Subject: Social robot for hospital foyers

Hello,

We run visitor services in hospitals and clinics. We want a social robot that greets people, explains the wait and keeps children company. It should balance on two wheels, speak, gesture with two arms and show feelings with its face. We build and repair our own field equipment, and plan ten robots a year.

Our gesture library needs arms of seven axes and hands of four fingers. Each arm should reach 600 mm from the shoulder and carry 0.2 kg at full stretch. The eyes should be 1.1 to 1.4 m above the floor, level with a seated visitor's. The face must read from the side as well as the front, and must not pass for a human one. The robot must see, hear and notice people ahead.

With its arms down it has to pass an 800 mm doorway and stand on 800 x 800 mm of floor. Two people must be able to carry it, so 50 kg is the limit. It drives at 0.8 m/s on hard indoor floors, and both drives and parks on 1:12 ramps. We dust it and wipe its covers with a barely damp cloth.

A session day needs three hours on one charge, at an average of 160 W. Our chargers give 3 A to 25.6 V batteries and have ten hours overnight.

Safety matters most. There must be a stop button on the robot and a radio stop, both of stop category 1, with all drives dead within 5 s. The robot must then stand by itself. It must not fall over if a drive fails. The button has to take a 200 N blow from a palm, and any single point the robot lands on must take 430 N.

One technician with hand tools should be able to change an arm or a battery on site.

Regards,
Field Equipment

## Design

**What the foyer asks for**

A balancing robot falls when its power goes, yet this one must be switched off among children. That settles the base. I plan for 39.1 kg, and size the supports for 430 N, which is 43.8 kg. On a 1:12 ramp 430 N pulls with 36 N. An arm held out level with 0.2 kg sets the servos.

**Standing up without power**

Fixed skids 300 mm ahead and behind would be simplest. To enter a 1:12 ramp they must ride 25 mm up. That leaves only 4.8 degrees of lean for braking, and the parked robot would slump onto one of them.

So a front and a rear leg swing down, each a welded S355 frame with two 50 mm rollers. Lifted, the rollers ride 97 mm up and leave about 17 degrees of lean. A self-locking actuator with 40 mm of stroke moves each leg. It lands on a level floor after 30 mm, and the rest reaches 30 mm lower, enough for the 25 mm that a ramp takes away.

If a drive fails, the robot drops on a leg. The actuator therefore hangs on a rocker, held home by a die spring of 28 N/mm squeezed by 18.8 mm: 526 N. The rocker doubles this to 1,050 N at the actuator. After 16 mm more the spring gives 974 N, or 1,950 N at the actuator, which holds 2,000 N.

With 430 N on one roller, the crank's eye sees 430 x 0.227 = 98 N m. Its 5 mm plate, 34 deep with a 12 mm hole, has a section modulus of 921 mm3: 106 MPa.

**Wheels that carry, motors that only turn**

A wheel straight on the gearhead is the short way. But a 100 N side push at the 160 mm tyre radius bends the 12 mm shaft with 16 N m, about 94 MPa before the keyway, and loads the gearhead's bearings. Each wheel therefore has a C45 axle in two 6004 bearings, in a turned aluminium block. The gearmotor is keyed into the axle.

The ramp needs 36 x 0.16 / 2 = 2.9 N m a wheel, and the drive is rated 3.7. At 360 degrees a second the robot does 1.0 m/s. Power-off brakes hold 7.8 N m a wheel, or 98 N together.

**A frame of plates and profile**

A welded frame would need a large jig and machining afterwards for ten robots a year. I use laser-cut 6061 plates and sawn 20 x 40 T-slot profile, joined by M5 and M6 screws. Two 6 mm side plates carry wheels, legs and batteries. Posts, a waist deck and two spines lead up to the shoulder beams.

The leg tubes would do to carry the robot by, but they lie 43 mm above the floor, and a top-heavy load held there can topple. The waist deck therefore runs out into a handle at each side, 558 mm up, about 100 above the centre of mass and out of the scanner's view. Half of 430 N bends its bar, 18 x 6 mm and 130 long, with 215 x 130 / 4 = 7.0 N m: 65 MPa, where 6061-T6 yields near 240. Rubber lines the slots; the outer edges are still sharp in the model, and must be filed round.

The stop button sits between two posts on the computer tray. A 200 N blow puts 100 N on each, 20 mm from the tray's flange. The 2 mm strip there has 25.5 mm of width left beside the hole, so it sees 2,000 / 17 = 118 MPa. Sheet 5052-H32 yields near 190.

**Shoulders and arms**

I estimate 0.7 kg for the upper arm, 0.5 for the forearm and 0.3 for the hand. Held out level, the arm loads the shoulder with 9.81 x (0.7 x 0.19 + 0.5 x 0.375 + 0.3 x 0.535 + 0.2 x 0.561) = 5.8 N m. The pitch and roll servos are rated 7.

Hanging the arm on the pitch servo's output would save a hub, but it puts about 7.5 N m of tilt into the servo and leaves no way for cables. A hub on two 6805 bearings, 17 mm between centres, takes this as 440 N a bearing. Its 13 mm bore passes the leads.

The elbow needs 9.81 x (0.5 x 0.12 + 0.3 x 0.28 + 0.2 x 0.306) = 2.0 N m, and so does the arm twist with the elbow bent. Both are rated 2.1. The wrist needs about 0.49 of 0.58.

Each twist runs on its own bearings, and two pins 21 mm apart drive it: 10.6 / 0.021 = 505 N each when the upper arm's servo stalls. One pin enters a hole, the other a radial slot, so a small error in their spacing cannot jam them. Above its twist bearings each arm link is carbon tube bonded to turned aluminium ends; below them its nylon shell carries the load. Bent 5052 forks form the hinges.

**Hands and face**

A second servo in every finger would add weight where it costs most. One micro servo turns the knuckle, and a crossed steel tendon bends the tip by the same angle.

A screen would be the easy face, but it disappears from the side. I stack three silver discs instead. The upper and lower ones open by 20 degrees, which moves the upper one's front edge by about 172 x sin 20 = 59 mm. The eyes slide out by 30 mm, and their lids roll and blink. Neck tilt needs about 1.2 x 9.81 x 0.05 = 0.6 N m of 0.8.

**Skins for ten robots**

Injection moulds cannot pay back at ten sets a year. The large open covers are vacuum-formed ABS with drafted walls. Pieces with pockets, screw wells and cable ways are laser-sintered PA12, which needs no tool and allows undercuts. Plates are laser-cut, round parts turned.

**Power, cables and the stop**

Two 12.8 V blocks of 20 Ah in series would hold 512 Wh: 3.2 hours at 160 W, but too little once they have lost some 6% of it. I use blocks of 24 Ah: their 614 Wh lasts three hours until 22% is lost. The 16 cells of 6 Ah in each, 33 mm thick and 71 long, take up 132 x 66 x 142 mm of a case of 181 x 77 x 167, the size of a 20 Ah block. I allow 2.9 kg for each. They lie on the lowest deck. A converter feeds the servos with 12 V at up to 40 A.

On a stop, by button or radio, the robot halts in 1 s and sets its legs down in 1.5 s, or 2 s on a ramp. Only then, as category 1 asks, two relays in series cut every drive, at 3.5 s. The safety controller times this itself, whatever the balance controller does.

Leads to the arms pass through the hubs and twist spindles, with a spare turn at each twist. Each arm's two trunks unplug at a coupler on its shoulder.

**Building and changing things**

The chassis comes first, with wheel drives and legs, then decks and batteries, base covers, torso frame, shoulders and neck. The torso's covers follow. Arms and head are built on the bench and hung last.

An arm comes off with two trunk plugs, the roll servo's plug and four M4 screws. For a battery, two screws free the base cover, two the skirt and two the strap. The leads are then unscrewed and the block lifts over the tray's lip.

**Verdicts and weak spots**

The model that follows still lacks the changes named below; all of them hold up its release.

- Seven axes, four fingers: met. Reach: met, 255 + 190 + 36 + 193 = 674 mm.
- 0.2 kg at full stretch: to be tested. On estimated masses the servos suffice, but elbow and arm twist have only some 4% in hand. The tendon loads the knuckle too, so a straight thumb gives only 0.08 / (0.093 + 0.045) = 0.6 N at its tip continuously. The load must therefore lie across bent fingers; a fingertip pinch will not hold it for long.
- Eye height: met, 1,272 mm.
- Doorway: met, about 700 mm with the arms 5 degrees out. They cannot hang quite plumb, because the hands would meet the wheel covers.
- Floor space: met, 690 mm deep with the legs lifted.
- Mass: met on the 39.1 kg estimate; to be weighed with the changes named here, which may add 4.7 kg before the supports' 430 N is used up. Two people carry it by the waist deck's handles, once their outer edges are filed round; each lifts with one hand and holds the switched-off arm aside with the other. Once the arms have the brakes named below, they no longer swing freely: the robot must then lift them forward, clear of the handles, before it is switched off. If it is dead, each arm has to be pushed aside against its brake, with 9 / 0.445 = 20 N at the wrist; whether the brakes bear such slipping is to be tested.
- Speed: met, 1.0 m/s. Ramp: torque, brakes and leg reach suffice; parking on it is to be tested.
- Three hours: met, 614 / 160 = 3.8 hours with new batteries, and three until they have lost 22%. The arms' four new brakes may draw 6 W each to stay open, as the wheels' do; at 184 W the batteries last 3.3 hours, and three until they have lost 10%. Charging: met, 24 / 3 = 8 hours.
- Button and radio stop, both of category 1, in 5 s, then standing by itself: designed for 3.5 s, with the legs down by then; to be tested.
- 200 N on the button: missed. The tray holds; the 3 mm panel between button and posts is to be tested. The parked robot will roll or slide away under such a blow. The button must face up, so that a palm presses the robot down, not away. Its bracket has to be worked out, and must stand on the rear shoulder beam: 100 N down on the end of each 75 mm post would bend its M4 stud.
- 430 N on one point: the crank holds, at 106 MPa where S355 yields at 355. On the far roller the load must cross through the leg's tube; to be tested.
- No fall if a drive fails: missed. I estimate 1,900 N at the actuator from 1 m/s, close to its 2,000. One that holds 3,000 N, 1.6 times the load, must replace it without being slower; whether it fits beside the battery is open. At 1,950 N the spring meets its stop and the load leaps, so the test must measure what reaches the actuator.
- Speaking, seeing, hearing and noticing people: a loudspeaker, cameras, microphones and a laser scanner are fitted, but noticing people is missed for the smallest. The scanner sees one level, about 567 mm up, and misses low objects. A second depth camera must look down from the base's front cover at the floor ahead, where children crawl; how much the lifted front leg hides is to be tried out. Its mount and window have to be worked out, and so has a USB hub, as the computer has no socket left.
- Face: three discs do not pass for a human one; how well they read from the side is to be tested with visitors.
- Wiping: met for the ABS and painted covers, as a barely damp cloth sheds no drops into their vents. The dyed nylon of arms and hands is porous, and must be sealed first. No servo is sealed against liquid, so joints stay dry.
- Arm and battery change: met with hand tools by one technician, who has some 3 kg to hold at most.
- Arms that stay up without power: missed. They have no brakes and sink if the supply fails outright. The pitch and roll servos need built-in power-off brakes that hold 9 N m at the joint, 1.5 times the arm's load. They make the servos longer, so the shoulder's cup and yoke must be widened, and room found for the pitch servo's plate, which stands 2 mm from the shoulder shelf; the forearm's fall has to be tested.

design.py (build123d, millimetres) builds the pieces and their assembly, and ends with product, the parts list, where each made piece names the folder of its shop programs. Part 1 of 5:

FILE: design.py
"""FLASH, a social robot that balances on two wheels: two arms of seven axes, two hands of four fingers, and a head of three discs."""

import math
from collections import defaultdict, namedtuple
from contextlib import contextmanager
from functools import cache

from build123d import *


X, Y, Z = Vector(1, 0, 0), Vector(0, 1, 0), Vector(0, 0, 1)
ABOVE, BELOW = (Align.CENTER, Align.CENTER, Align.MIN), (Align.CENTER, Align.CENTER, Align.MAX)
BOTH = (1, -1)
SIDES = {1: "left", -1: "right"}
CLEAR = {2: 2.4, 2.5: 2.9, 3: 3.4, 4: 4.5, 5: 5.5, 6: 6.6, 8: 9}  # clearance holes
PITCH = {2: 0.4, 2.5: 0.45, 3: 0.5, 4: 0.7, 5: 0.8, 6: 1, 8: 1.25}
CAP_HEAD = {2: 3.8, 2.5: 4.5, 3: 5.5, 4: 7, 5: 8.5, 6: 10, 8: 13}  # ISO 4762
HEX_KEY = {2: 1.5, 2.5: 2, 3: 2.5, 4: 3, 5: 4, 6: 5, 8: 6}
PILOT = {2.2: 1.7, 2.9: 2.2}  # holes for thread-forming screws
LEAD_IN = 0.5
ALLOY, SHEET = "aluminium 6061-T6", "aluminium 5052-H32"
SKIN, WALL, DRAFT = 3, 2.5, 3  # formed covers, printed shells, and the draft of formed walls

# ---- Servos on one serial bus; the box-shaped ones have a horn and, opposite, an idler
Servo = namedtuple("Servo", "name width head tail height corner horn proud horn_tap circle horn_screw rows gap side_screw")
LARGE = Servo("Large servo", 33.5, 13.75, 44.75, 44, 4, 26, 2.5, 2.5, 22, 2.5, (8, 40), 12, 2.5)  # the case of an XM540
MEDIUM = Servo("Medium servo", 28.5, 11.25, 35.25, 34, 3, 20.5, 2, 2, 16, 2, (4, 28), 6, 2.5)  # the case of an XM430
WRIST_SERVO = Servo("Wrist servo", 20, 10, 30, 33, 2, 18, 2, 3, 12, 2, (6, 25), 8, 2)  # 40 x 20 x 37 over its horns
SMALL = Servo("Small servo", 20, 9.5, 24.5, 23, 2, 16, 3, 3, 12, 2, (6, 20), 7, 2)  # 34 x 20 x 29 over its horns
MICRO = Servo("Micro servo", 12, 6, 18, 20, 2, 11, 2, 4, 7, 2, (13,), 6, 2)
SIDE_TAP, SOCKET_IN = 4.5, 7  # depth of the threads in their sides, and the sockets' distance from the tail; the same for all sizes
SHIM, POCKET_PLAY = 0.5, 0.3  # a bent fork is wider than its servo by a shim on the idler; a printed fork or pocket by a play that its screws close
PLUG_ROOM = 11  # width of every way for a servo's plug of 10 x 5
SERVO_STAND = 2.5  # printed wall under the head of a servo's screw
ROLL_D, ROLL_LENGTH, ROLL_FLANGE, ROLL_PROUD, ROLL_TAP = 55, 45, 32, 2, 7  # the round servo of the shoulder's pitch and roll
ROLL_CIRCLE, ROLL_BACK_CIRCLE = 24, 46  # six M3 in its flange and four in its back

# ---- Chassis
AXLE_Y, AXLE_Z, WHEEL_D, WHEEL_W, WHEEL_X = -5, 160, 320, 50, 247  # the centre of mass lies 456 high and 6 before the axle
PLATE_X, PLATE_T, PLATE_Y, PLATE_Z = 194, 6, (-145, 110), (70, 340)
PROFILE_W, PROFILE_T, PORT, PORT_TAP = 40, 20, 10, 18  # T-slot profile 20 x 40; its screw ports lie PORT from the middle
BATTERY_Y = 66
LOW_BARS, TOP_BARS = (-BATTERY_Y - PORT, BATTERY_Y + PORT), (-108, 73)  # a slot of each low bar lies under its battery's strap
FLOOR_Z, TRAY_T, TRAY_HALF, TRAY_Y = PLATE_Z[0] + PROFILE_T, 2, 113, (-156, 118)
TRAY_LIP, SKIRT_HALF, SKIRT_Z, SKIRT_SCREWS = 20, 185, (187, 200), [(x, FLOOR_Z + 12) for x in (-90, 90)]  # half width and heights of the skirt's tongue behind the white cover
SKIRT_SLOT, SKIRT_SLOT_Z = 8, 175  # a leg's arm has 1.5 at each side, and 33 over it when lifted
BATTERY, STRAP_W, STRAP_X, DECK_SCREW_X = (181, 77, 167), 25, 104, 150  # 12 V, 24 Ah block
NEST_T, STRAP_PAD, STRAP_PAD_X = 3, (20, STRAP_W, 3), 78  # the foam pads are 4.5 thick, and drawn squeezed by a third
BATTERY_POLES, POLE, POLE_TAP = [(-70, 24), (70, 24)], (14, 14, 8), 10  # plus and minus, tapped M5
FUSE_PITCH, FUSE_TAB, FUSE_BODY = 30, 0.8, (14, 12, 6.5)  # ISO 8820-5 SF30: one tab on the plus pole, the other under the lead's lug
TERMINALS = [(BATTERY_POLES[0][0] + FUSE_PITCH, BATTERY_POLES[0][1]), BATTERY_POLES[1]]  # where the plus and the minus lead are screwed on
SADDLE_W, SADDLE_T, FUSE_NUT = 18, 7, (5, 8, 4.7)
CABLE_LUG_T, LUG_REACH, LUG_BARREL = 1, 9, (7, 12)
LID_T, LID_SKIRT, LID_BOX = 2, 8, (28, 26)  # the insulating lid of a battery; width and height of its boxes over the poles
STRAP_Z = BATTERY[2] + LID_T + STRAP_PAD[2] - NEST_T
DECK_Z, DECK_T = PLATE_Z[1], 5
POSTS = [(x, y) for x in (-125, 125) for y in (-62, 28)]
WAIST_Z, WAIST_T = 561, 6
HANDLE_X, HANDLE_REACH, HANDLE_HALF = 188, 222, 80  # the waist deck's handles: middle of the slot, outer edge and half length
POST_LENGTH = WAIST_Z - WAIST_T - DECK_Z - DECK_T

# ---- Wheel drives
BLOCK_X, BLOCK_NOSE, BLOCK_FLANGE, BLOCK_CIRCLE = PLATE_X - 10, 54, 78, 65
WHEEL_BEARING, WHEEL_BEARING_X = (20, 42, 12), 211  # 6004, two side by side
BLOCK_OUT = [(BLOCK_FLANGE, PLATE_X - BLOCK_X), (BLOCK_NOSE, 44)]
BLOCK_IN = [(WHEEL_BEARING[1], WHEEL_BEARING_X + 2 * WHEEL_BEARING[2] - BLOCK_X), (36, 3)]
SLEEVE_OUT, SLEEVE_IN = [(41.9, WHEEL_BEARING_X - BLOCK_X)], [(36, WHEEL_BEARING_X - BLOCK_X)]
GEARHEAD_D, GEARHEAD_CIRCLE, GEARHEAD_PILOT, GEARHEAD_SHAFT, GEARHEAD_KEY = 42, 35, 28, 12, 4  # GP 42 gearhead
PILOT_PLAY = 0.3  # of the gearhead in the motor plate's cut hole; its shaft centres it in the axle
AXLE_HEAD, WHEEL_HUB = 25, 33
AXLE_OUT = [(27, AXLE_HEAD), (20.01, 2 * WHEEL_BEARING[2]), (19.97, WHEEL_HUB - 0.5)]
AXLE_IN = [(GEARHEAD_SHAFT + 0.02, 23)]
AXLE_SLOT, AXLE_SLOT_FLOOR, AXLE_TAP = 21, 4, 16
MOTOR_ENDS = (55.5, 126.5, 144.5, 164.5)  # of gearhead, motor, brake and encoder, behind the mounting face
MOTOR_SOCKETS = ((20, -115), (19.5, -135), (16, -155))  # of motor, brake and encoder: radius, and place behind the mounting face
WHEEL_KEY, WHEEL_KEY_Z, WHEEL_KEY_DEPTH = (6, 6, 25), 65, 3.5  # DIN 6885 A

# ---- Parking legs
# Each is a welded frame on two rollers, swung by a self-locking linear actuator. It meets a level floor after 30 of its 40 mm of stroke and stops there on its current;
# the rest lets the rollers reach 30 lower, for a ramp or a lean. Parked, the rollers stand 290 before the centre of mass and the wheels' brakes hold 98 N: a ramp of 1:12
# pulls with 36, and a push at the stop button slides the robot before it tips it. Lifted, the legs leave 17 degrees of lean: 1.9 m/s2 of braking, and 1.3 with both arms held out.
# If the drive fails the robot lands on a leg. The actuator's tail hangs on a rocker, which a die spring holds home up to 320 N on the rollers and which then lets them give 26.
# A fall from standing (7 J) takes 12 of the spring's 16 mm; one at 1 m/s, with the brakes dropping, takes 14.5 and puts 1900 N on the actuator, which holds 2000.
LEG_Y, LEG_Z, LEG_ANGLE, LEG_SWING, LEG_OVER = 72, 126, 66, 23, 8  # the pivot, the angle from plumb when down, the lift, and the swing past a level floor
LEG_X, LEG_T, LEG_EYE, LEG_TIP = 156, 5, 17, 11  # middle and thickness of an arm, and the radii of its ends
ROLLER_D, ROLLER_W, ROLLER_HUB = 50, 18, (14, 22)
LEG_LENGTH = (LEG_Z - ROLLER_D / 2) / math.cos(math.radians(LEG_ANGLE))
LEG_TUBE, LEG_TUBE_AT = (20, 2), LEG_LENGTH - 45  # diameter and wall
LEVER, LEVER_ANGLE = 75, 100  # the crank's short arm; 430 N on the rollers are 1300 N at the actuator
LEG_BUSH, LEG_BUSH_FLANGE = (10, 12), (18, 1)
ACTUATOR_TAIL, ACTUATOR_ROD, ACTUATOR_TUBE, ACTUATOR_MOTOR, ACTUATOR_OFFSET = 20, 20, 122, 38, 38
CLEVIS_SLOT, CLEVIS_DEPTH, ROD_LENGTH = 7.6, 16, 121
ANCHOR_Y, ANCHOR_Z, ROCKER, ROCKER_EYE, ROCKER_TIP = -88, 174, 80, 12, 8  # the rocker's pivot, its length and the radii of its ends; the actuator hangs at its middle
STOP_NUT, STOP_SLEEVE, SPRING_TRAVEL = (6, 10, 5.2), (6.4, 12, 75), 16  # the sleeve is clamped on the spring's rod between two nuts
DIE_SPRING, DIE_SPRING_FREE = (12.5, 25, SPRING_TRAVEL + STOP_NUT[2] + STOP_SLEEVE[2]), 115  # ISO 10243, 28 N/mm: 530 N as fitted, 980 N at the stop
ROCKER_LEAN = math.degrees(math.asin(SPRING_TRAVEL / 2 / ROCKER))
DRAW_D, DRAW_LENGTH, DRAW_HOLE = 6, 150, 7.5  # the rod is long enough for its nut to start on the free spring
DRAW_WASHER, THRUST_WASHER = (6.4, 25, 2), (10.1, 18, 1.5)
FORK_HEAD, FORK_REACH, FORK_SLOT, FORK_THREAD = 12, 24, 6, 10  # DIN 71752 G 6 x 12
E_CLIP = (5, 11, 0.7)  # DIN 6799
SEAT_ANGLE, SEAT_W, SEAT_SCREWS = (40, 50, 8), 28, (15, 31)  # foot, standing leg and wall of the spring's seat; its screws from the heel
SEAT_Y, SEAT_Z = ANCHOR_Y + SPRING_TRAVEL / 2 + FORK_REACH + SEAT_ANGLE[2], ANCHOR_Z + ROCKER * math.cos(math.radians(ROCKER_LEAN))
PIVOT_D, PIVOT_FLANGE, PIVOT_CIRCLE, PIVOT_JOURNAL, PIVOT_TAP = 22, 5, 34, 8.4, 10
PIVOT_OUT = [(46, PIVOT_FLANGE), (PIVOT_D, PLATE_X + PLATE_T - LEG_X - PIVOT_JOURNAL / 2), (LEG_BUSH[0] - 0.05, PIVOT_JOURNAL)]
PIVOT_IN = [(14, 24)]
PIVOTS = [(way * y, z) for way in BOTH for y, z in ((LEG_Y, LEG_Z), (ANCHOR_Y, ANCHOR_Z))]

# ---- Base covers
BASE_FRONT, BASE_BACK, PARTING_Y = -160, 122, -25
BASE_Z, LEDGE_Z, CAP_Z = 190, WAIST_Z - WAIST_T, 539
FLANK_X, EAVE_Z, EAVE_SLOPE, LEDGE_X, FENDER_SLOPE = 218, 348, 31, 172, 54
BASE_DRAFT, FENDER_TAPER, BASE_EDGE = DRAFT, 16, 15
POD_X, POD_Y, POD_Z, POD_EDGE = (219.5, 280), (-173, 186), (110, 392), 14
COVER_REACH = 110
COVER_SCREWS = {-1: (PARTING_Y - COVER_REACH, 290), 1: (PARTING_Y + COVER_REACH, 308)}
COVER_SEAT_X = 223
HOOD_R, HOOD_Y, HOOD_DEPTH, SCAN_SLOT = 60, -118, 40, (112, 12)
SCANNER_Y, SCANNER_Z, SCANNER_HOLES = -122, 509, [(-20, -20), (20, 20)]
CAP_SCREWS = [(x, y) for x in (-45, 45) for y in (-92, 78)]

# ---- Torso
TOP_Z, CHEST_Y, CREST_Z, CHEST_R, BACK_Y = 1098, -143, 900, 2700, 104
BROW_R, NAPE_R, PANEL_EDGE = 42, 30, 8
CHEST_RIM, BACK_RIM = -92, 70
SEAM_X, SEAM_LEAN, RIB_T = 100, 5, 6
WINDOW, WINDOW_Z, WINDOW_T = (190, 50), 1045, 5
MIC_SLOT, MIC_Z = (240, 11), 1088
GRILLE_Z, GRILLE_PITCH, GRILLE_HOLE = 968, 8, 5
BADGE, BADGE_T, BADGE_X = (150, 30), 1.5, 42
PAD_X, SHOULDER_Y, SHOULDER_Z = 222, -15, 964
# Side shells, square to the seam: place along the seam, height over it, front, back, fullness
SHELL_SINK, SHELL_START = 10, 6.5
SIDE_ROWS = [(-30, 59, -118, 104, 3), (10, 60, -123, 104, 3), (90, 61, -131, 104, 3), (185, 65, -138, 104, 2.9), (275, 78, -142, 104, 2.6), (345, 98, -143, 104, 2.4), (410, 104, -142, 104, 2.3),
             (460, 96, -141, 104, 2.3), (497, 72, -138, 104, 2.5), (522, 43, -129, 100, 2.8), (534, 20, -114, 89, 3), (539, 2, -92, 72, 3)]
VENT, VENT_AT, VENT_SLOTS, VENT_SLANT = (74, 66), (-8, 52), (-24, -12, 0, 12, 24), 20
SIDE_POST_AT, SIDE_POST = (-8, 31), 50
PAD_SCREWS = [(50 * math.cos(math.radians(a)), 50 * math.sin(math.radians(a))) for a in (90, 230, 310)]
LUG_STATIONS, LUG_SCREW, LUG_DEPTH, ANGLE_SCREW, ANGLE = (90, 482), 10, 17, 14, 20
TOP_SCREWS, TOP_SCREW_DROP = (-45, 25), 14
RIB_WINDOWS = [((-68, 84), (48, 115)), ((-114, 84), (130, 260)), ((-122, 84), (275, 441)), ((-66, 78), (467, 508))]
BRACKET_T, BRACKET_FOOT, BRACKET_HOLE, BRACKET_UP, BRACKET_SCREW_Y = 3, 30, 19, 20, 30
SPINE_X, BEAM_Y, SHELF_T, SHELF_HALF, SHELF_SCREW_X = 45, 48, 5, 88, 72
SHELF_Z = SHOULDER_Z - PROFILE_W / 2 - SHELF_T
BRACKET_LIFT = 12  # the upper rib brackets stand on spacers, over the pitch servos
SPINE_LENGTH = SHELF_Z - WAIST_Z
RACK_Y, RACK_Z, RACK_SCREWS, BACK_POST = 26, (585, 920), (620, 885), 75
STOP_Z = 905  # between the upper posts, which take the blow on the stop button
BACK_POSTS = [(x, z) for x in (-36, 36) for z in (600, STOP_Z)]
COMPUTER_Z, VESA, INTERFACE_Z = 700, 75, 830
BACK_VENTS, BACK_VENT_D = [(x, COMPUTER_Z + z) for x in range(-60, 61, 20) for z in (-50, -30, 70, 90)], 8
RACK_SLOTS, SENSOR_LOOM = (782, 878), (72, -36)
SENSOR_T, SENSOR_Y, SENSOR_SCREW_X = 3, SHOULDER_Y - BEAM_Y - PROFILE_T / 2, 80
SPEAKER_HOLES, CAMERA_HOLES, MIC_HOLES = [(-26, 24), (26, 24)], [(-47.5, 0), (47.5, 0)], [(-100, 0), (100, 0)]
ISOLATOR_AT, CHARGE_AT, PANEL_HOLE = (60, 440), (-60, 440), 22.5  # 22 mm panel fittings

# ---- Bought electronics with two ears: length, width, height, number of sockets
Unit = namedtuple("Unit", "length width height sockets")
UNITS = {"Wheel driver": Unit(100, 70, 24, 5), "Balance controller": Unit(90, 46, 20, 5), "Servo converter": Unit(100, 76, 39, 2), "Leg driver": Unit(56, 44, 18, 5),
         "Stop receiver": Unit(64, 42, 22, 4), "Bus interface": Unit(76, 50, 20, 7), "Computer converter": Unit(64, 46, 22, 2)}
EAR, EAR_T, SOCKET_PITCH = 6, 4, 10
DRIVER_AT = (16, 278)
DECK_UNITS = {"Servo converter": (-50, 55, 0), "Stop receiver": (64, 58, 0), "Leg driver": (165, -20, 90), "Computer converter": (-165, -20, 90)}
BOARD, BOARD_T, BOARD_AT, BOARD_LIFT = (200, 100), 1.6, (0, -68), 8
BOARD_HOLES, MAIN_FUSE_AT = [(x, y) for x in (-95, 0, 95) for y in (-45, 45)], (-30, -12)
OUTLETS = {"computer": -46, "controller": -30, "legs": 31, "servos": 48, "right wheel": 65, "left wheel": 81}
BOARD_PLUGS = {"battery": (-88, 0), "isolator": (-60, -14), "charge": (-87, 38), "button": (33.75, -43), "radio": (56.25, -43), "monitor": (18, 43), **{name: (x, 38) for name, x in OUTLETS.items()}}
HUB, HUB_HOLES, HUB_FRONT, HUB_REAR = (38, 32), [(-15.5, 0), (15.5, 0)], (-13.5, -4.5, 4.5, 13.5), (-12.5, 12.5)
LEG_LOOM, SPEAKER_LOOM, CLINCH_HOLE = (104, -8), (SENSOR_LOOM[0], GRILLE_Z + 32), 5.4

# ---- Shoulder pitch
BEARING, BEARING_GAP = (25, 37, 7), 10  # 6805, two with a spacer between them
PACK = 2 * BEARING[2] + BEARING_GAP
ABUTMENT, LIP_BORE = 28.5, 33.5
SHOULDER_PLATE_T, SHOULDER_PLATE_R = 6, 62
BEAM_HALF = PAD_X - SKIN - SHOULDER_PLATE_T
HOUSING_CIRCLE, HOUSING_FLANGE = 60, 8
HOUSING_OUT, HOUSING_IN = [(70, HOUSING_FLANGE), (45, PACK + 3 - HOUSING_FLANGE)], [(BEARING[1], PACK), (LIP_BORE, 3)]
INNER_SPACER = [(ABUTMENT, BEARING_GAP)], [(25.1, BEARING_GAP)]
OUTER_SPACER = [(36.9, BEARING_GAP)], [(LIP_BORE, BEARING_GAP)]
KEYED, COUPLING_FLANGE, COUPLING_CIRCLE, COUPLING_WINDOW = 21, 4, 48, (13, 11)  # the hub's keyed end; the window's diameter and height
COUPLING_OUT = [(56, COUPLING_FLANGE), (40, 31.5), (ABUTMENT, 3.5)]
COUPLING_LENGTH = sum(length for _, length in COUPLING_OUT)
COUPLING_IN, COUPLING_X, HUB_X = [(BEARING[0], COUPLING_LENGTH)], BEAM_HALF - PACK - COUPLING_LENGTH, BEAM_HALF - PACK - KEYED
DRIVE_DISC_T, PITCH_PLATE_T, PITCH_PLATE_FOOT = 5, 8, 11
PITCH_PLATE_X = COUPLING_X - DRIVE_DISC_T - ROLL_PROUD - ROLL_LENGTH - PITCH_PLATE_T
HUB_D, HUB_FLANGE, HUB_NECK = 74, 8, 7
HUB_OUT = [(24.98, KEYED), (25.01, PACK), (ABUTMENT, HUB_NECK), (HUB_D, HUB_FLANGE)]
HUB_IN = [(13, KEYED + PACK + HUB_NECK + HUB_FLANGE)]
HUB_SCREWS = [(x, y) for x in (-9, 9) for y in (-31.5, 31.5)]
HUB_KEY, HUB_KEY_Z, HUB_KEY_DEPTH, HUB_KEYWAY = (8, 7, 16), 9.5, 4, 15.8  # DIN 6885 A
SET_SCREW_Z = COUPLING_LENGTH - KEYED + HUB_KEY_Z

# ---- Arms, measured down from the joint above
ROLL_X, DISC_D, DISC_X = 272, 122, (223.5, 244)
HUB_FACE_X = BEAM_HALF + HUB_NECK + HUB_FLANGE
UPPER_ARM, FOREARM = 255, 190
CUP_WALL, CUP_BACK, CUP_GRIP, CUP_GAP = 3, 7, 3.5, 1  # round the roll servo
COUPLER, COUPLER_AT, COUPLER_EARS, COUPLER_EAR_T = (20, 26, 8), (4, 0, 36), [(0, -18), (0, 18)], 2  # on the cup: both trunks of an arm unplug here
COUPLER_WAYS, COUPLER_DEPTH = (6, -6), 7
DISC_GRIP, LOOM_POCKET = 6, (27, 39)  # the wall under the disc's screws; floor and roof of the pocket by which the trunks leave it
YOKE_HALF = (ROLL_LENGTH + ROLL_PROUD + CUP_BACK + CUP_GAP) / 2
ROLL_BACK = YOKE_HALF - ROLL_PROUD - ROLL_LENGTH
IDLER_D, IDLER_BUSH, IDLER_CIRCLE = 12, (14, 6), 22
IDLER_OUT, IDLER_IN = [(30, 2), (IDLER_D - 0.05, 11)], [(8, 13)]
Fork = namedtuple("Fork", "servo reach thickness half")
YOKE, ELBOW_FORK, WRIST_FORK, DISC_LEVER = Fork(None, 42, 4, 18), Fork(LARGE, 40, 4, 16), Fork(WRIST_SERVO, 18, 3, 9), Fork(SMALL, 18, 3, 9)
WRIST = 2 * WRIST_FORK.reach
FORK_BOLTS = 5  # bridge screws of a wrist bracket or a disc's lever, from its middle
TUBE_D, TUBE_BORE, BOND, COLLAR = 28, 25, 15, 6  # carbon tube 28 x 25
FITTING_OUT, FITTING_IN, FITTING_CIRCLE, FITTING_TAP = [(TUBE_D, COLLAR), (24.9, BOND)], [(14, 2), (12, COLLAR + BOND - 2)], 19.5, 8
SPINDLE_FOOT, SPINDLE_FLOOR, SPINDLE_NOTCH, NOTCH_DEPTH = 14, 7, (10, 11), 10  # width and height of the notch for the cables
SPINDLE_OUT = [(ABUTMENT, SPINDLE_FOOT), (25.01, PACK), (24.9, BOND)]
SPINDLE_IN = [(13, SPINDLE_FLOOR), (21, SPINDLE_FOOT + PACK + BOND - SPINDLE_FLOOR)]
ADAPTER_D, ADAPTER_T = {LARGE: 32, MEDIUM: 28}, 4  # a disc on a twist servo's horn, whose two pins drive the spindle
DRIVE_PIN, DRIVE_PINS, PIN_HOLE = (3, 8), [(0, -10.5), (0, 10.5)], 5  # ISO 2338 m6
DRIVE_PRESS, DRIVE_SLIP = DRIVE_PIN[0] - 0.02, DRIVE_PIN[0] + 0.02  # the pins are tight in the adapter and slide into the spindle
DRIVE_SLOT, DRIVE_LEAD_IN = (4, DRIVE_PIN[0] + 0.04), 0.3  # the first pin enters a hole, the second a radial slot of this length and width
SLEEVE_D, SLEEVE_LENGTH = 41, PACK + 2  # the turned seat of an arm's twist bearings
TWIST_SLEEVE = [(SLEEVE_D, SLEEVE_LENGTH)], [(BEARING[1], PACK), (LIP_BORE, SLEEVE_LENGTH - PACK)]
# A link: its fork, its twist servo, the foot of its spindle, the servo at its end, its length, and the room for the next fork
Link = namedtuple("Link", "name fork twist foot end length relief")
UPPER, FORE = Link("Upper arm", YOKE, LARGE, 154, LARGE, UPPER_ARM, 40), Link("Forearm", ELBOW_FORK, MEDIUM, 116, WRIST_SERVO, FOREARM, 24)
SLEEVE_BOSS, CLAMP_X, CLAMP_UP, CLAMP_GRIP = 48, 18.5, 8.5, 3  # the screws that draw an arm's half shells shut on the sleeve
SHELL_GAP = 0.6  # between half shells, so that they bear on what they hold and not on each other
UPPER_ROWS = [(-241, -24.5, 24.5, -20, 20, 4), (-229, -25.5, 32, -21.5, 21.5, 3.8), (-216, -26, 46, -24.5, 24.5, 3.5), (-202, -26, 50, -26, 26, 3.4), (-164, -26, 49, -26, 26, 3.4),
              (-135, -25, 33, -24.5, 24.5, 2.4), (-108, -23.5, 25, -22.5, 22.5, 2.2), (-76, -17.5, 17.5, -17.5, 17.5, 2)]
FORE_PROFILE = [(17, -50), (24, -56), (25, -70), (36, -74), (38, -88), (34, -92), (34, -97), (40, -103), (40, -160), (22, -168), (15, -178)]
FORE_RIBS, FORE_RIB = [-110 - 22 * k for k in range(3)], (39, 2.5)  # round the forearm's drum: radius of a rib's middle, and of its section

# ---- Hands: from the wrist's second axis, thumb toward -y
PALM_ROWS = [(-101, -9, 9, -48, 48, 4.5), (-88, -12, 12, -49, 49, 4.2), (-72, -14, 14, -52, 47, 3.8), (-54, -15, 15, -58, 42, 3.5), (-37, -15, 15, -53, 34, 3.5), (-24, -14.5, 14.5, -36, 26, 3.5), (-12, -13.5, 13.5, -20, 20, 3.8)]
KNUCKLE_Z, FINGER_PITCH, KNUCKLE_CLEAR = -100, 32, 9
KNUCKLES = {"thumb": (-46, -50, 50), "index": (-FINGER_PITCH, KNUCKLE_Z, 0), "middle": (0, KNUCKLE_Z, 0), "ring": (FINGER_PITCH, KNUCKLE_Z, 0)}
PHALANX, FINGERTIP, FINGER_T, FINGER_W, KNUCKLE_W = 48, 45, 15, 21, 31
TONGUE_W, TONGUE_R, FINGER_PIN, CHEEK_FLOOR = 11, 7, 3, 1.5
PULLEY_R, TENDON_D, TENDON_Z, TENDON_GROOVE = MICRO.head, 0.6, -2.5, 1.6
PIN_SEAT, PIN_EYE = FINGER_PIN + 0.15, FINGER_PIN + 0.3
TENDON_R = PULLEY_R + TENDON_D / 2 + 0.05
CRIMP, CRIMP_WELL, TIP_ANCHOR, PALM_ANCHOR = (TENDON_D + 0.1, 2.2, 3), 3, 1.5, (12, 8.5)  # the sleeves on a tendon's ends
CRIMP_BAY = (7, 18)  # open toward the finger, for the jaws of the crimping pliers
SPRING_WIRE, SPRING_R, SPRING_Z, SPRING_W, SPRING_LEG = 0.6, 3.2, 3.6, 3.7, 14
SPRING_WALL = SPRING_R + SPRING_WIRE / 2 - 0.2  # the legs press on the backs of their slots
PALM_HUB = (5, 8, -54)

# ---- Neck and head
NECK_Y, NECK_HOLE, TILT_Z, NECK_LINK, HEAD_Z = 30, 68, 1135, 105, 1261
STAND_Z, STAND_T, STAND_FOOT, STAND_HALF, STAND_SCREW_X = 1044, 8, 5, 36, 29
PAN_GAP = 0.8  # between the pan servo's adapter and the spindle's foot, so that the bearings alone carry the head
PAN_HORN_Z, BEAM_TOP = STAND_Z - SPINDLE_FOOT - PAN_GAP - ADAPTER_T, SHOULDER_Z + PROFILE_W / 2
BRACKET_Z = (WAIST_Z, BEAM_TOP + BRACKET_LIFT)
LINK_T, LINK_W, NOD_DROP = 3, 24, HEAD_Z - TILT_Z - NECK_LINK
HEAD_R, RING_H, RING_EDGE, RING_OPEN = 125, 50, 20, 92
DOME_R, DOME_WALL, BROW_DOME, JAW_DOME = 95, 2.2, (35, 89), (-37, -90)  # rim and crown, from the head's middle
EYE_X, EYE_Y, EYE_Z, EYE_R, LID_R, EYE_PORT = 52, -92, 11, 24, 26.5, 56
EYE_FLAT, EYE_BACK, PUPIL, IRIS_D, LID_SPAN, EYE_TRAVEL = 17, 22, 12, 18, (35, 150), 30
FRAME_Z, FRAME_T, FRAME_R, FRAME_FRONT = MEDIUM.width / 2 - NOD_DROP, 3, 88, -64
FRAME_SCREWS = [(80 * math.cos(math.radians(a)), 80 * math.sin(math.radians(a))) for a in (-15, 20, 160, 195)]
BROW_Y, JAW_Y, HEAD_HUB = 78, 70, (0, -34, 5)
SLIDE, SLIDE_Y, SLIDE_HOLE, CARRIAGE_Y, CARRIER_T = (16, 76, 12), -24, 33, -12, 2
HEAD_CAMERA, HEAD_CAMERA_Y, LENS_D = (30, 14, 26), -106, 14
NECK_SLOT = (60, 120, -20)  # width, length, middle: it clears the neck and its leads with the head bowed and the jaw open

# ---- Slit rubber, put round the cables once their plugs are through a hole: length and width of the hole, thickness of the plate
GROMMETS = {"Deck grommet": (8, 8, DECK_T), "Fork grommet": (12, 12, YOKE.thickness), "Plate grommet": (12, 12, SENSOR_T),
            "Deck edging": (150, 30, DECK_T), "Waist edging": (90, 30, WAIST_T), "Handle edging": (130, 32, WAIST_T), "Shelf edging": (60, 30, SHELF_T), "Tray edging": (90, 24, TRAY_T)}
GROMMET_WALL = 1.2

ARM_RANGE = {"shoulder pitch": (-45, 150), "shoulder roll": (0, 100), "arm twist": (-80, 80), "elbow": (0, 120), "forearm twist": (-90, 90), "wrist deviation": (-45, 45), "wrist flexion": (-45, 45)}
ARM_POSE = {1: dict(zip(ARM_RANGE, (-20, 24, 15, 64, 4, -35, 20))), -1: dict(zip(ARM_RANGE, (0, 42, -25, 82, 85, -5, -35)))}
FINGER_POSE = {1: dict(zip(KNUCKLES, (36, 0, 0, 0))), -1: dict(zip(KNUCKLES, (20, 36, 36, 36)))}
PAN_POSE = -10


# ================================================================ Ways of drawing
def sin(degrees):
    return math.sin(math.radians(degrees))


def cos(degrees):
    return math.cos(math.radians(degrees))


def tan(degrees):
    return math.tan(math.radians(degrees))


def facing(point, way, x_dir=None):
    """A place whose z points that way."""
    return Plane(point, x_dir=x_dir, z_dir=way).location


def ring_of(circle, count, start=45):
    return [(circle / 2 * cos(start + k * 360 / count), circle / 2 * sin(start + k * 360 / count)) for k in range(count)]


def on_face(points, z, way=1):
    """Places on a level face, looking up or down."""
    return [facing((x, y, z), Z * way) for x, y in points]


def block(x, y, z, mode=Mode.ADD):
    """A box between two x, two y and two z."""
    with Locations((min(x), min(y), min(z))):
        Box(abs(x[1] - x[0]), abs(y[1] - y[0]), abs(z[1] - z[0]), align=Align.MIN, mode=mode)


def patch(x, y, radius=0, mode=Mode.ADD):
    """A rectangle between two x and two y."""
    with Locations((sum(x) / 2, sum(y) / 2)):
        size = abs(x[1] - x[0]), abs(y[1] - y[0])
        RectangleRounded(*size, radius, mode=mode) if radius else Rectangle(*size, mode=mode)


def circles(points, d):
    with Locations(*points):
        Circle(d / 2, mode=Mode.SUBTRACT)


def cable_hole(name, points, angle=0):
    """The hole that takes this grommet or edging."""
    length, width, _ = GROMMETS[name]
    with Locations(*points):
        SlotOverall(length, width, rotation=angle, mode=Mode.SUBTRACT) if length > width else Circle(width / 2, mode=Mode.SUBTRACT)


def drill(spots, d, depth):
    with Locations(*spots):
        Cylinder(d / 2, depth, align=BELOW, mode=Mode.SUBTRACT)


def counterbore(spots, d, height):
    with Locations(*spots):
        Cylinder(d / 2, height, align=ABOVE, mode=Mode.SUBTRACT)


def countersink(spots, d, depth):
    """For ISO 10642 screws."""
    drill(spots, CLEAR[d], depth)
    with Locations(*spots):
        Cone(d / 2, 1.12 * d, 0.62 * d, align=BELOW, mode=Mode.SUBTRACT)


def drill_blind(spots, d, depth):
    """It ends in the drill's point."""
    drill(spots, d, depth)
    with Locations(*[spot * Pos(0, 0, -depth) for spot in spots]):
        Cone(0, d / 2, d / 2 / tan(59), align=BELOW, mode=Mode.SUBTRACT)


def tap_blind(spots, d, depth):
    """A thread, and the core hole that runs three pitches further."""
    drill(spots, d, depth)
    drill_blind(spots, d - PITCH[d], depth + 3 * PITCH[d])


def screw_seats(spots, d, grip, room=60):
    """Clearance holes through a printed wall, and wells for the heads."""
    drill(spots, CLEAR[d], grip + 0.5)
    counterbore(spots, CAP_HEAD[d] + 0.7, room)


def contour(steps, bore_of=None):
    """(radius, z) along the diameters and lengths of a turned piece, with a lead-in at each outer edge and each mouth; bore_of: the piece's length, if this is its bore."""
    way, z, points = -1 if bore_of else 1, 0, []
    air = math.inf if bore_of else 0
    sizes = [air, *(d for d, _ in steps), 0 if bore_of and sum(length for _, length in steps) < bore_of else air]
    for k, (d, length) in enumerate(steps):
        for end in (0, 1):
            at, beside = z + end * length, sizes[k + 2 * end]
            lead = LEAD_IN if beside == air else 0 if bore_of else min(LEAD_IN, (d - beside) / 2)
            edge = [(d / 2 - way * lead, at), (d / 2, at + LEAD_IN * (1 - 2 * end))] if lead > 0 else [(d / 2, at)]
            points += edge[:: 1 - 2 * end]
        z += length
    return list(dict.fromkeys((round(r, 4), z) for r, z in points))


def turn(outside, inside):
    """Revolves a turned piece about z; a bore that is shorter than the piece is blind."""
    outer = contour(outside)
    bore = contour(inside, outer[-1][1])
    if bore[-1][1] < outer[-1][1]:
        bore += [(0, bore[-1][1]), (0, outer[-1][1])]
    with BuildSketch(Plane.XZ) as half:
        Polygon(*outer, *bore[::-1], align=None)
    revolve(half.sketch, Axis.Z)


def fold(corners, thickness, width, plane=Plane.XZ):
    """A strip bent at an inside radius of one thickness; corners lie in the middle of the sheet."""
    with BuildSketch(plane) as section:
        with BuildLine():
            FilletPolyline(*corners, radius=1.5 * thickness)
        trace(line_width=thickness)
    extrude(section.sketch, amount=width / 2, both=True)


def blend(rows, share):
    """The row at a share of the way, on curves that pass through all rows and never overshoot them."""
    steps = [math.hypot(b[0] - a[0], max(abs(v - u) for u, v in zip(a[1:5], b[1:5]))) for a, b in zip(rows, rows[1:])]
    rates = [[(v - u) / h for u, v in zip(a, b)] for a, b, h in zip(rows, rows[1:], steps)]
    slopes = [rates[0], *([2 * p * q / (p + q) if p * q > 0 else 0 for p, q in zip(a, b)] for a, b in zip(rates, rates[1:])), rates[-1]]
    s, k = share * sum(steps), 0
    while k < len(steps) - 1 and s > steps[k]:
        s, k = s - steps[k], k + 1
    t, h = s / steps[k], steps[k]
    return [(1 + 2 * t) * (1 - t) ** 2 * a + t * (1 - t) ** 2 * h * p + t * t * (3 - 2 * t) * b + t * t * (t - 1) * h * q for a, b, p, q in zip(rows[k], rows[k + 1], slopes[k], slopes[k + 1])]


def skin_point(rows, share, angle, wall):
    """A point that lies wall under the skin, square to it."""

    def outside(share, angle):
        z, x0, x1, y0, y1, full = blend(rows, share)
        r = (abs(cos(angle)) ** full + abs(sin(angle)) ** full) ** (-1 / full)
        return Vector((x0 + x1) / 2 + (x1 - x0) / 2 * r * cos(angle), (y0 + y1) / 2 + (y1 - y0) / 2 * r * sin(angle), z)

    point = outside(share, angle)
    return point - (outside(share, angle + 0.01) - point).cross(outside(share + 1e-4, angle) - point).normalized() * wall if wall else point


def skin(rows, wall=0, sections=14, points=24, start=180):
    """A smooth body through rows of (z, x0, x1, y0, y1, fullness): 2 is an ellipse, 4 nearly square. With wall, the room inside it."""
    wires = []
    for i in range(sections):
        level, outline = skin_point(rows, i / (sections - 1), 45, wall).Z, []
        for j in range(points):
            share, angle = i / (sections - 1), start + j * 360 / points
            for _ in range(3 if wall else 1):
                point = skin_point(rows, share, angle, wall)
                share += max(-0.01, min(0.01, (level - point.Z) * 1e-3 / (skin_point(rows, share + 1e-3, angle, wall).Z - point.Z)))
            outline.append((point.X, point.Y, level))
        wires.append(Wire([Edge.make_spline(outline, periodic=True, parameters=list(range(points + 1)))]))
    return Solid.make_loft(wires)


# ================================================================ Servos: the output turns about z, the tail lies toward +x
def horn_z(servo):
    return servo.height / 2 + servo.proud


def horn_holes(servo):
    return ring_of(servo.circle, 2, 0) if servo is MICRO else ring_of(servo.circle, 4)


def horn_spots(servo, end, stand):
    """Screws into the horn (end 1) or the idler (-1), through a wall."""
    return on_face(horn_holes(servo), end * (horn_z(servo) + stand), end)


def side_spots(servo, face, stand, which=None):
    """Screws into one broad side of the case; which: "tail" for the last row, "across" for two on a diagonal."""
    holes = [(row, gap) for row in servo.rows for gap in (-servo.gap, servo.gap)]
    holes = {None: holes, "tail": holes[-2:], "across": [holes[0], holes[-1]]}[which]
    return [facing((row, face * (servo.width / 2 + stand), gap), Y * face) for row, gap in holes]


def servo_pocket(servo, seat):
    """Room for a servo; its broad sides bear on the pocket."""
    with Locations(seat * Pos((servo.tail - servo.head) / 2, 0, 0)):
        Box(servo.head + servo.tail + 0.6, servo.width, servo.height + 0.6, mode=Mode.SUBTRACT)
    with Locations(seat):
        Cylinder(servo.horn / 2 + 0.5, 2 * horn_z(servo) + 1, mode=Mode.SUBTRACT)


def flare(plane, sides, reach):
    """A lead-in on both sides of a pocket that opens toward the plane's y at its origin."""
    with BuildSketch(plane) as mouth:
        Polygon((sides[0], -2), (sides[1], -2), (sides[1] + LEAD_IN, 0), (sides[0] - LEAD_IN, 0), align=None)
    extrude(mouth.sketch, amount=reach, both=True, mode=Mode.SUBTRACT)


def make_servo_case(servo):
    with BuildPart() as case:
        with BuildSketch() as plan:
            patch((-servo.head, servo.tail), (-servo.width / 2, servo.width / 2))
            fillet(plan.vertices().group_by(Axis.X)[-1], servo.corner)
            fillet(plan.vertices().group_by(Axis.X)[0], servo.head - 0.2 if servo is MICRO else servo.corner)
        extrude(amount=servo.height / 2, both=True)
        drill(on_face([(0, 0)], servo.height / 2), 4.1, servo.height)
        for end in BOTH:
            drill(on_face([(0, 0)], end * servo.height / 2, end), servo.horn + 0.1, servo.horn_tap + 0.3 - servo.proud)
            drill(side_spots(servo, end, 0), servo.side_screw, SIDE_TAP)
            if servo is not MICRO:
                block((servo.tail - SOCKET_IN - 2.5, servo.tail - SOCKET_IN + 2.5), (-5, 5), (end * servo.height / 2, end * (servo.height / 2 - 3)), Mode.SUBTRACT)
    return case.part


def make_servo_output(servo):
    with BuildPart() as output:
        Cylinder(2, servo.height)
        for end in BOTH:
            with Locations(*on_face([(0, 0)], end * horn_z(servo), end)):
                Cylinder(servo.horn / 2, servo.horn_tap, align=BELOW)
            chamfer(output.edges().sort_by(Axis((0, 0, 0), Z * end))[-1], 0.3)
            drill(horn_spots(servo, end, 0), servo.horn_screw, servo.horn_tap)
    return output.part


def roll_spots(stand):
    """Screws into the roll servo's flange."""
    return on_face(ring_of(ROLL_CIRCLE, 6, 0), YOKE_HALF + stand)


def roll_back_spots(stand):
    return on_face(ring_of(ROLL_BACK_CIRCLE, 4), ROLL_BACK - stand, -1)


ROLL_SOCKETS = [facing(way * (ROLL_D / 2 - 4), way, Z) for way in (Y, X)]


def make_roll_servo_case():
    """z = 0 lies midway between the yoke's cheeks."""
    with BuildPart() as case:
        with Locations((0, 0, ROLL_BACK)):
            Cylinder(ROLL_D / 2, ROLL_LENGTH, align=ABOVE)
        chamfer(case.edges().filter_by(GeomType.CIRCLE), 1)
        drill(on_face([(0, 0)], YOKE_HALF), ROLL_FLANGE + 0.1, ROLL_TAP + 1.05)
        drill(roll_back_spots(0), 3, ROLL_TAP)
        with Locations(*ROLL_SOCKETS):
            Box(10, 5, 5, align=ABOVE, mode=Mode.SUBTRACT)
    return case.part


def make_roll_servo_output():
    with BuildPart() as output:
        with Locations((0, 0, YOKE_HALF)):
            Cylinder(ROLL_FLANGE / 2, ROLL_TAP + 1, align=BELOW)
        drill(roll_spots(0), 3, ROLL_TAP)
    return output.part


# ================================================================ Chassis
def profile_section():
    """T-slot profile 20 x 40, slot 6, 0.9 kg a metre: two screw ports, and a chamber between them."""
    with BuildSketch() as section:
        RectangleRounded(PROFILE_W, PROFILE_T, 1.5)
        mouths = [Pos(x, y * PROFILE_T / 2) * Rot(0, 0, 90 - 90 * y) for x in (-PORT, PORT) for y in BOTH] + [Pos(x * PROFILE_W / 2, 0) * Rot(0, 0, -90 * x) for x in BOTH]
        with Locations(*mouths):
            Polygon((-3, 1), (-3, -1.8), (-5.3, -1.8), (-5.3, -3.1), (-2.6, -5.8), (2.6, -5.8), (5.3, -3.1), (5.3, -1.8), (3, -1.8), (3, 1), align=None, mode=Mode.SUBTRACT)
        circles([(-PORT, 0), (PORT, 0)], 5)
        chamber = [(3.2, -8.2), (3.2, -6.3), (5.8, -3.7), (5.8, 3.7), (3.2, 6.3), (3.2, 8.2)]
        Polygon(*[(way * x, way * y) for way in BOTH for x, y in chamber], align=None, mode=Mode.SUBTRACT)
    return section.sketch


def port_spots(length, stand=0):
    return [facing((x, 0, end * (length / 2 + stand)), Z * end) for end in (-1, 1) for x in (-PORT, PORT)]


def profile(length):
    """A length of profile along z, with its ports tapped; whatever is screwed to its sides takes slot nuts."""
    with BuildPart() as bar:
        extrude(profile_section(), amount=length / 2, both=True)
        drill(port_spots(length), 6, PORT_TAP)
    return bar


def make_cross_bar():
    return profile(2 * PLATE_X).part


def make_post():
    return profile(POST_LENGTH).part


def make_spine():
    return profile(SPINE_LENGTH).part


BARS = [(y, PLATE_Z[0] + PROFILE_T / 2) for y in LOW_BARS] + [(y, PLATE_Z[1] - PROFILE_T / 2) for y in TOP_BARS]
STRAP_SCREWS = [(x, y) for x in (-STRAP_X, STRAP_X) for y in (-BATTERY_Y, BATTERY_Y)]


def ear_holes(name, at=(0, 0, 0)):
    reach = UNITS[name].length / 2 + EAR
    return [(at[0] + way * reach * cos(at[2]), at[1] + way * reach * sin(at[2])) for way in BOTH]


def make_side_plate():
    """x runs rearward and y up; it serves both sides, so it has holes for either leg. Its two noses back the skirts' outer strips."""
    with BuildPart() as plate:
        with BuildSketch():
            patch(PLATE_Y, PLATE_Z, 10)
            patch((TRAY_Y[0] + TRAY_T + 0.5, TRAY_Y[1] - TRAY_T - 0.5), (PLATE_Z[0], FLOOR_Z), 3)
            circles([(AXLE_Y, AXLE_Z)], BLOCK_NOSE + 0.4)
            circles([(AXLE_Y + x, AXLE_Z + y) for x, y in ring_of(BLOCK_CIRCLE, 4)], CLEAR[5])
            circles([(y + port, z) for y, z in BARS for port in (-PORT, PORT)], CLEAR[6])
            circles(PIVOTS, PIVOT_D + 0.3)
            circles([(y + a, z + b) for y, z in PIVOTS for a, b in ring_of(PIVOT_CIRCLE, 3, 90)], 5)
            circles([(way * (SEAT_Y - y), SEAT_Z) for way in BOTH for y in SEAT_SCREWS], CLEAR[5])
            circles([*COVER_SCREWS.values(), *[(way * y, z) for way in BOTH for y, z in ear_holes("Wheel driver", (*DRIVER_AT, 0))]], 4)
            for y, z in (((-135, -115), (95, 275)), ((-31, 31), (208, 322)), ((-44, 44), (82, 112))):
                patch(y, z, 8, Mode.SUBTRACT)
        extrude(amount=PLATE_T)
    return plate.part


def make_battery_tray():
    """A battery lifts over its lip once the skirt and the base cover of that side are off; two screws free the cover, and the wheel covers stay on."""
    front, back, half = TRAY_Y[0] + 1.5 * TRAY_T, TRAY_Y[1] - 1.5 * TRAY_T, TRAY_T / 2
    with BuildPart() as tray:
        fold([(front, TRAY_LIP), (front, half), (back, half), (back, TRAY_LIP)], TRAY_T, 2 * TRAY_HALF, Plane.YZ)
        drill([facing((x, TRAY_Y[1], z - FLOOR_Z), Y) for x, z in SKIRT_SCREWS], CLINCH_HOLE, TRAY_Y[1] - TRAY_Y[0])
        drill(on_face(STRAP_SCREWS, TRAY_T), CLEAR[5], TRAY_T)
        drill(on_face(ear_holes("Balance controller"), TRAY_T), CLEAR[4], TRAY_T)
    return tray.part


def make_skirt():
    """It closes the gap under a white cover and guards a leg's linkage; the arms never leave its slots, which take no finger. y runs up from the floor."""
    with BuildPart() as skirt:
        with BuildSketch() as outline:
            patch((-PLATE_X - PLATE_T, PLATE_X + PLATE_T), (PLATE_Z[0], SKIRT_Z[0]))
            patch((-SKIRT_HALF, SKIRT_HALF), (FLOOR_Z, SKIRT_Z[1]), 8)
            for x in (-LEG_X, LEG_X):
                patch((x - SKIRT_SLOT / 2, x + SKIRT_SLOT / 2), (0, SKIRT_SLOT_Z), 3, Mode.SUBTRACT)
            fillet(outline.vertices().filter_by(lambda corner: corner.Y < FLOOR_Z or abs(corner.X) > PLATE_X), 3)
            circles(SKIRT_SCREWS, CLEAR[4])
        extrude(amount=TRAY_T)
    return skirt.part


def make_battery_nest():
    """It lies under a foot of the strap, and its horns keep the battery's end in place."""
    end, half = BATTERY[0] / 2 + 0.5, BATTERY[1] / 2 + 0.5
    with BuildPart() as nest:
        with BuildSketch():
            patch((end - 14, TRAY_HALF), (-half - 6, half + 6), 2)
            patch((0, end), (-half, half), 3, Mode.SUBTRACT)
            circles([(STRAP_X, 0)], CLEAR[5])
        extrude(amount=NEST_T)
    return nest.part


def make_battery_lid():
    """It covers both poles and the fuse, and its boxes and ribs flank the strap, so that the battery's top is held fore and aft; z = 0 is that top."""
    end, half, flank, (width, height) = BATTERY[0] / 2 - 2, BATTERY[1] / 2 + 0.3, STRAP_W / 2 + 0.3, LID_BOX
    with BuildPart() as lid:
        block((-end, end), (-half - LID_T, half + LID_T), (-LID_SKIRT, LID_T))
        block((-end, end), (-half, half), (-LID_SKIRT, 0), Mode.SUBTRACT)
        block((-BATTERY_POLES[1][0] + width, BATTERY_POLES[1][0] - width), (-half + 10, flank - LID_T), (0, LID_T), Mode.SUBTRACT)
        for (x, y), (lead, _) in zip(BATTERY_POLES, TERMINALS):
            block((x - width / 2, x + width / 2), (-flank - 4, -flank), (0, LID_T + STRAP_PAD[2] + 2 * TRAY_T))
            block((x - width / 2, lead + width / 2), (flank, half + LID_T), (0, height))
            block((x - width / 2 + LID_T, lead + width / 2 - LID_T), (flank + LID_T, half), (0, height - LID_T), Mode.SUBTRACT)
            block((lead - 3.5, lead + 3.5), (y + LUG_REACH - 3.5, half + LID_T), (height - 8, height), Mode.SUBTRACT)  # for the cable
    return lid.part

def make_fuse_saddle():
    """It sits round the plus pole, and holds the nut of the fuse's outer tab away from it; the nut stands proud, so that the screw clamps only metal."""
    d, across, height = FUSE_NUT
    with BuildPart() as saddle:
        with BuildSketch():
            patch((-SADDLE_W / 2 - 1, FUSE_PITCH + SADDLE_W / 2), (-SADDLE_W / 2, SADDLE_W / 2), 2)
            Rectangle(POLE[0] + POCKET_PLAY, POLE[1] + POCKET_PLAY, mode=Mode.SUBTRACT)
            circles([(FUSE_PITCH, 0)], CLEAR[d])
        extrude(amount=SADDLE_T)
        with BuildSketch(Plane.XY.offset(POLE[2] - height)):
            with Locations((FUSE_PITCH, 0)):
                RegularPolygon((across + POCKET_PLAY) / 2, 6, major_radius=False)
            Rectangle(FUSE_PITCH + FUSE_BODY[0] + 1, POLE[1] + POCKET_PLAY)
        extrude(amount=height, mode=Mode.SUBTRACT)
    return saddle.part


def make_strap_pad():
    with BuildPart() as pad:
        Box(*STRAP_PAD, align=BELOW)
    return pad.part


def make_battery_strap():
    half, x, z = TRAY_T / 2, BATTERY[0] / 2 + TRAY_T + TRAY_T / 2, STRAP_Z + TRAY_T / 2
    with BuildPart() as strap:
        fold([(-TRAY_HALF, half), (-x, half), (-x, z), (x, z), (x, half), (TRAY_HALF, half)], TRAY_T, STRAP_W)
        drill(on_face([(-STRAP_X, 0), (STRAP_X, 0)], TRAY_T), CLEAR[5], TRAY_T)
    return strap.part


POST_SCREWS = [(x, y + port) for x, y in POSTS for port in (-PORT, PORT)]
SPINE_SCREWS = [(x, SHOULDER_Y + port) for x in (-SPINE_X, SPINE_X) for port in (-PORT, PORT)]
DECK_SCREWS = [(x, y) for x in (-DECK_SCREW_X, DECK_SCREW_X) for y in (TOP_BARS[0] - PORT, TOP_BARS[1] + PORT)]
BOARD_SCREWS = [(BOARD_AT[0] + x, BOARD_AT[1] + y) for x, y in BOARD_HOLES]


def make_main_deck():
    with BuildPart() as deck:
        with BuildSketch():
            patch((1 - PLATE_X, PLATE_X - 1), (TOP_BARS[0] - PROFILE_W / 2, TOP_BARS[1] + PROFILE_W / 2), 10)
            circles(POST_SCREWS, CLEAR[6])
            circles(DECK_SCREWS, CLEAR[5])
            circles(BOARD_SCREWS, 3)
            cable_hole("Deck grommet", [(way * LEG_LOOM[0], way * LEG_LOOM[1]) for way in BOTH])
            circles([hole for name, at in DECK_UNITS.items() for hole in ear_holes(name, at)], 4)
            cable_hole("Deck edging", [(0, 0)])
        extrude(amount=DECK_T)
    return deck.part


def make_waist_deck():
    """Its edge is the black line between torso and base."""
    with BuildPart() as deck:
        with BuildSketch():
            patch((-159, 159), (-122, BACK_Y), 62)
            patch((-HANDLE_REACH, HANDLE_REACH), (SHOULDER_Y - HANDLE_HALF, SHOULDER_Y + HANDLE_HALF), 30)  # the robot is carried by its sides
            patch((-HOOD_R - 2, HOOD_R + 2), (-140, -100), 4, Mode.SUBTRACT)
            circles(POST_SCREWS + SPINE_SCREWS, CLEAR[6])
            circles(CAP_SCREWS, CLEAR[3])
            circles([(way * (rib_x(WAIST_Z) - BRACKET_HOLE), SHOULDER_Y + y) for way in BOTH for y in (-BEAM_Y, BEAM_Y)], 5)
            cable_hole("Waist edging", [(0, SHOULDER_Y)], 90)
            cable_hole("Handle edging", [(-HANDLE_X, SHOULDER_Y), (HANDLE_X, SHOULDER_Y)], 90)
            for x, y in (((-34, 34), (44, 90)), ((-34, 34), (-88, -72)), ((-140, -104), (-36, 2)), ((104, 140), (-36, 2))):  # air for the computer
                patch(x, y, 6, Mode.SUBTRACT)
        extrude(amount=WAIST_T)
    return deck.part


# ================================================================ Wheel drives and parking legs
def make_bearing_block():
    with BuildPart() as housing:
        turn(BLOCK_OUT, BLOCK_IN)
        drill(on_face(ring_of(BLOCK_CIRCLE, 4), 0, -1), CLEAR[5], BLOCK_OUT[0][1])
    return housing.part


def make_bearing_sleeve():
    with BuildPart() as sleeve:
        turn(SLEEVE_OUT, SLEEVE_IN)
    return sleeve.part


def make_motor_plate():
    with BuildPart() as plate:
        with BuildSketch():
            Circle(BLOCK_FLANGE / 2)
            Circle((GEARHEAD_PILOT + PILOT_PLAY) / 2, mode=Mode.SUBTRACT)
            circles(ring_of(BLOCK_CIRCLE, 4), 5)
        extrude(amount=PLATE_T)
        countersink(on_face(ring_of(GEARHEAD_CIRCLE, 4, 0), PLATE_T), 4, PLATE_T)
    return plate.part


def keyway(key, z, radius, depth):
    """A seat with round ends on the +x side of a shaft."""
    with BuildSketch(Plane.YZ.offset(radius - depth)) as seat:
        with Locations((0, z)):
            SlotOverall(key[2], key[0], rotation=90)
    extrude(seat.sketch, amount=radius, mode=Mode.SUBTRACT)


def make_axle():
    """The gearhead's key lies in the open slot of its head."""
    length = sum(step for _, step in AXLE_OUT)
    with BuildPart() as axle:
        turn(AXLE_OUT, AXLE_IN)
        keyway((GEARHEAD_KEY, 0, 2 * AXLE_SLOT), 0, AXLE_OUT[0][0] / 2, AXLE_OUT[0][0] / 2 - AXLE_SLOT_FLOOR)
        keyway(WHEEL_KEY, WHEEL_KEY_Z, WHEEL_BEARING[0] / 2, WHEEL_KEY_DEPTH)
        tap_blind(on_face([(0, 0)], length), 8, AXLE_TAP)
    return axle.part


def make_wheel_motor():
    """Gearhead, motor, power-off brake and encoder; the mounting face is z = 0."""
    with BuildPart() as motor:
        Cylinder(GEARHEAD_D / 2, MOTOR_ENDS[0], align=BELOW)
        for (radius, _), length in zip(MOTOR_SOCKETS, MOTOR_ENDS[1:]):
            Cylinder(radius, length, align=BELOW)
        Cylinder(GEARHEAD_PILOT / 2, 2, align=ABOVE)
        drill(on_face([(0, 0)], 2), GEARHEAD_SHAFT + 0.1, 22)
        drill(on_face(ring_of(GEARHEAD_CIRCLE, 4, 0), 0), 4, 10)
        for radius, z in MOTOR_SOCKETS:
            block((-radius, 3 - radius), (-5, 5), (z - 5, z + 5), Mode.SUBTRACT)
    return motor.part


def make_wheel_motor_shaft():
    with BuildPart() as shaft:
        with Locations((0, 0, -19.9)):
            Cylinder(GEARHEAD_SHAFT / 2, 49.4, align=ABOVE)
        block((0, 7.5), (-GEARHEAD_KEY / 2, GEARHEAD_KEY / 2), (9, 26))
    return shaft.part


def make_wheel():
    """A five-spoke rim; z = 0 is the inner face of its hub."""
    middle, rim = WHEEL_X - WHEEL_BEARING_X - 2 * WHEEL_BEARING[2], WHEEL_D / 2 - WHEEL_W + 8
    with BuildPart() as wheel:
        with BuildSketch(Plane.XZ):
            Polygon((10, 0), (13.5, 0), (13.5, 5), (22, 5), (22, middle), (rim - 6, middle - 4), (rim - 6, middle - 16), (rim, middle - 16), (rim, middle + 16), (rim - 6, middle + 16),
                    (rim - 6, middle + 4), (22, WHEEL_HUB - 9), (20, WHEEL_HUB), (10, WHEEL_HUB), align=None)
        revolve(axis=Axis.Z)
        with PolarLocations(70, 5):
            Cylinder(30, 100, mode=Mode.SUBTRACT)
        block((0, 12.8), (-WHEEL_KEY[0] / 2, WHEEL_KEY[0] / 2), (0, WHEEL_HUB), Mode.SUBTRACT)
    return wheel.part


def make_tyre():
    with BuildPart() as tyre:
        with BuildSketch(Plane.XZ) as section:
            patch((WHEEL_D / 2 - WHEEL_W + 8, WHEEL_D / 2), (-WHEEL_W / 2, WHEEL_W / 2))
            fillet(section.vertices().group_by(Axis.X)[-1], 20)
            fillet(section.vertices().group_by(Axis.X)[0], 9)
        revolve(axis=Axis.Z)
    return tyre.part


LEVER_END = (LEVER * cos(LEVER_ANGLE), LEVER * sin(LEVER_ANGLE))


def taper(end, radius, end_radius, start=(0, 0)):
    """An arm from a round end to a smaller one."""
    length, way = math.dist(start, end), math.degrees(math.atan2(end[1] - start[1], end[0] - start[0]))
    side = math.degrees(math.acos((radius - end_radius) / length))
    with Locations(start):
        Circle(radius)
    with Locations(end):
        Circle(end_radius)
    corners = [(start, radius, -side), (end, end_radius, -side), (end, end_radius, side), (start, radius, side)]
    Polygon(*[(x + r * cos(way + a), y + r * sin(way + a)) for (x, y), r, a in corners], align=None)


def leg_plate(crank):
    """The pivot is its origin, and the roller lies along x; it has no window that could carry a finger into the skirt."""
    with BuildPart() as plate:
        with BuildSketch() as outline:
            taper((LEG_LENGTH, 0), LEG_EYE, LEG_EYE - 2)
            if crank:
                taper(LEVER_END, LEG_EYE, LEG_TIP)
                fillet(outline.vertices().sort_by_distance((LEG_EYE, LEG_EYE, 0))[0], 10)
            circles([(0, 0), LEVER_END][: 1 + crank], LEG_BUSH[1])
            circles([(LEG_TUBE_AT, 0)], LEG_TUBE[0] + 0.3)
            circles([(LEG_LENGTH, 0)], 8.4)
        extrude(amount=LEG_T / 2, both=True)
    return plate


def make_leg_crank():
    return leg_plate(True).part


def make_leg_arm():
    return leg_plate(False).part


def make_leg_tube():
    """It passes through both arms, and stays open at its ends."""
    with BuildPart() as tube:
        Cylinder(LEG_TUBE[0] / 2, 2 * LEG_X + LEG_T)
        Cylinder(LEG_TUBE[0] / 2 - LEG_TUBE[1], 2 * LEG_X + LEG_T, mode=Mode.SUBTRACT)
    return tube.part


def pivot_spots():
    return on_face(ring_of(PIVOT_CIRCLE, 3, 90), 0, -1)


def make_leg_pivot():
    """It stands in a side plate, and carries an arm of a leg or a rocker."""
    with BuildPart() as pivot:
        turn(PIVOT_OUT, PIVOT_IN)
        countersink(pivot_spots(), 5, PIVOT_FLANGE)
        tap_blind(on_face([(0, 0)], sum(length for _, length in PIVOT_OUT)), 5, PIVOT_TAP)
    return pivot.part


def make_leg_bush():
    """Its flange lies on z = 0."""
    with BuildPart() as bush:
        Cylinder(LEG_BUSH_FLANGE[0] / 2, LEG_BUSH_FLANGE[1], align=ABOVE)
        Cylinder(LEG_BUSH[1] / 2 + 0.03, LEG_T, align=BELOW)
        Cylinder(LEG_BUSH[0] / 2 + 0.02, 4 * LEG_T, mode=Mode.SUBTRACT)
    return bush.part


ROCKER_BUSHES = [(0, 0), (ROCKER / 2, 0)]
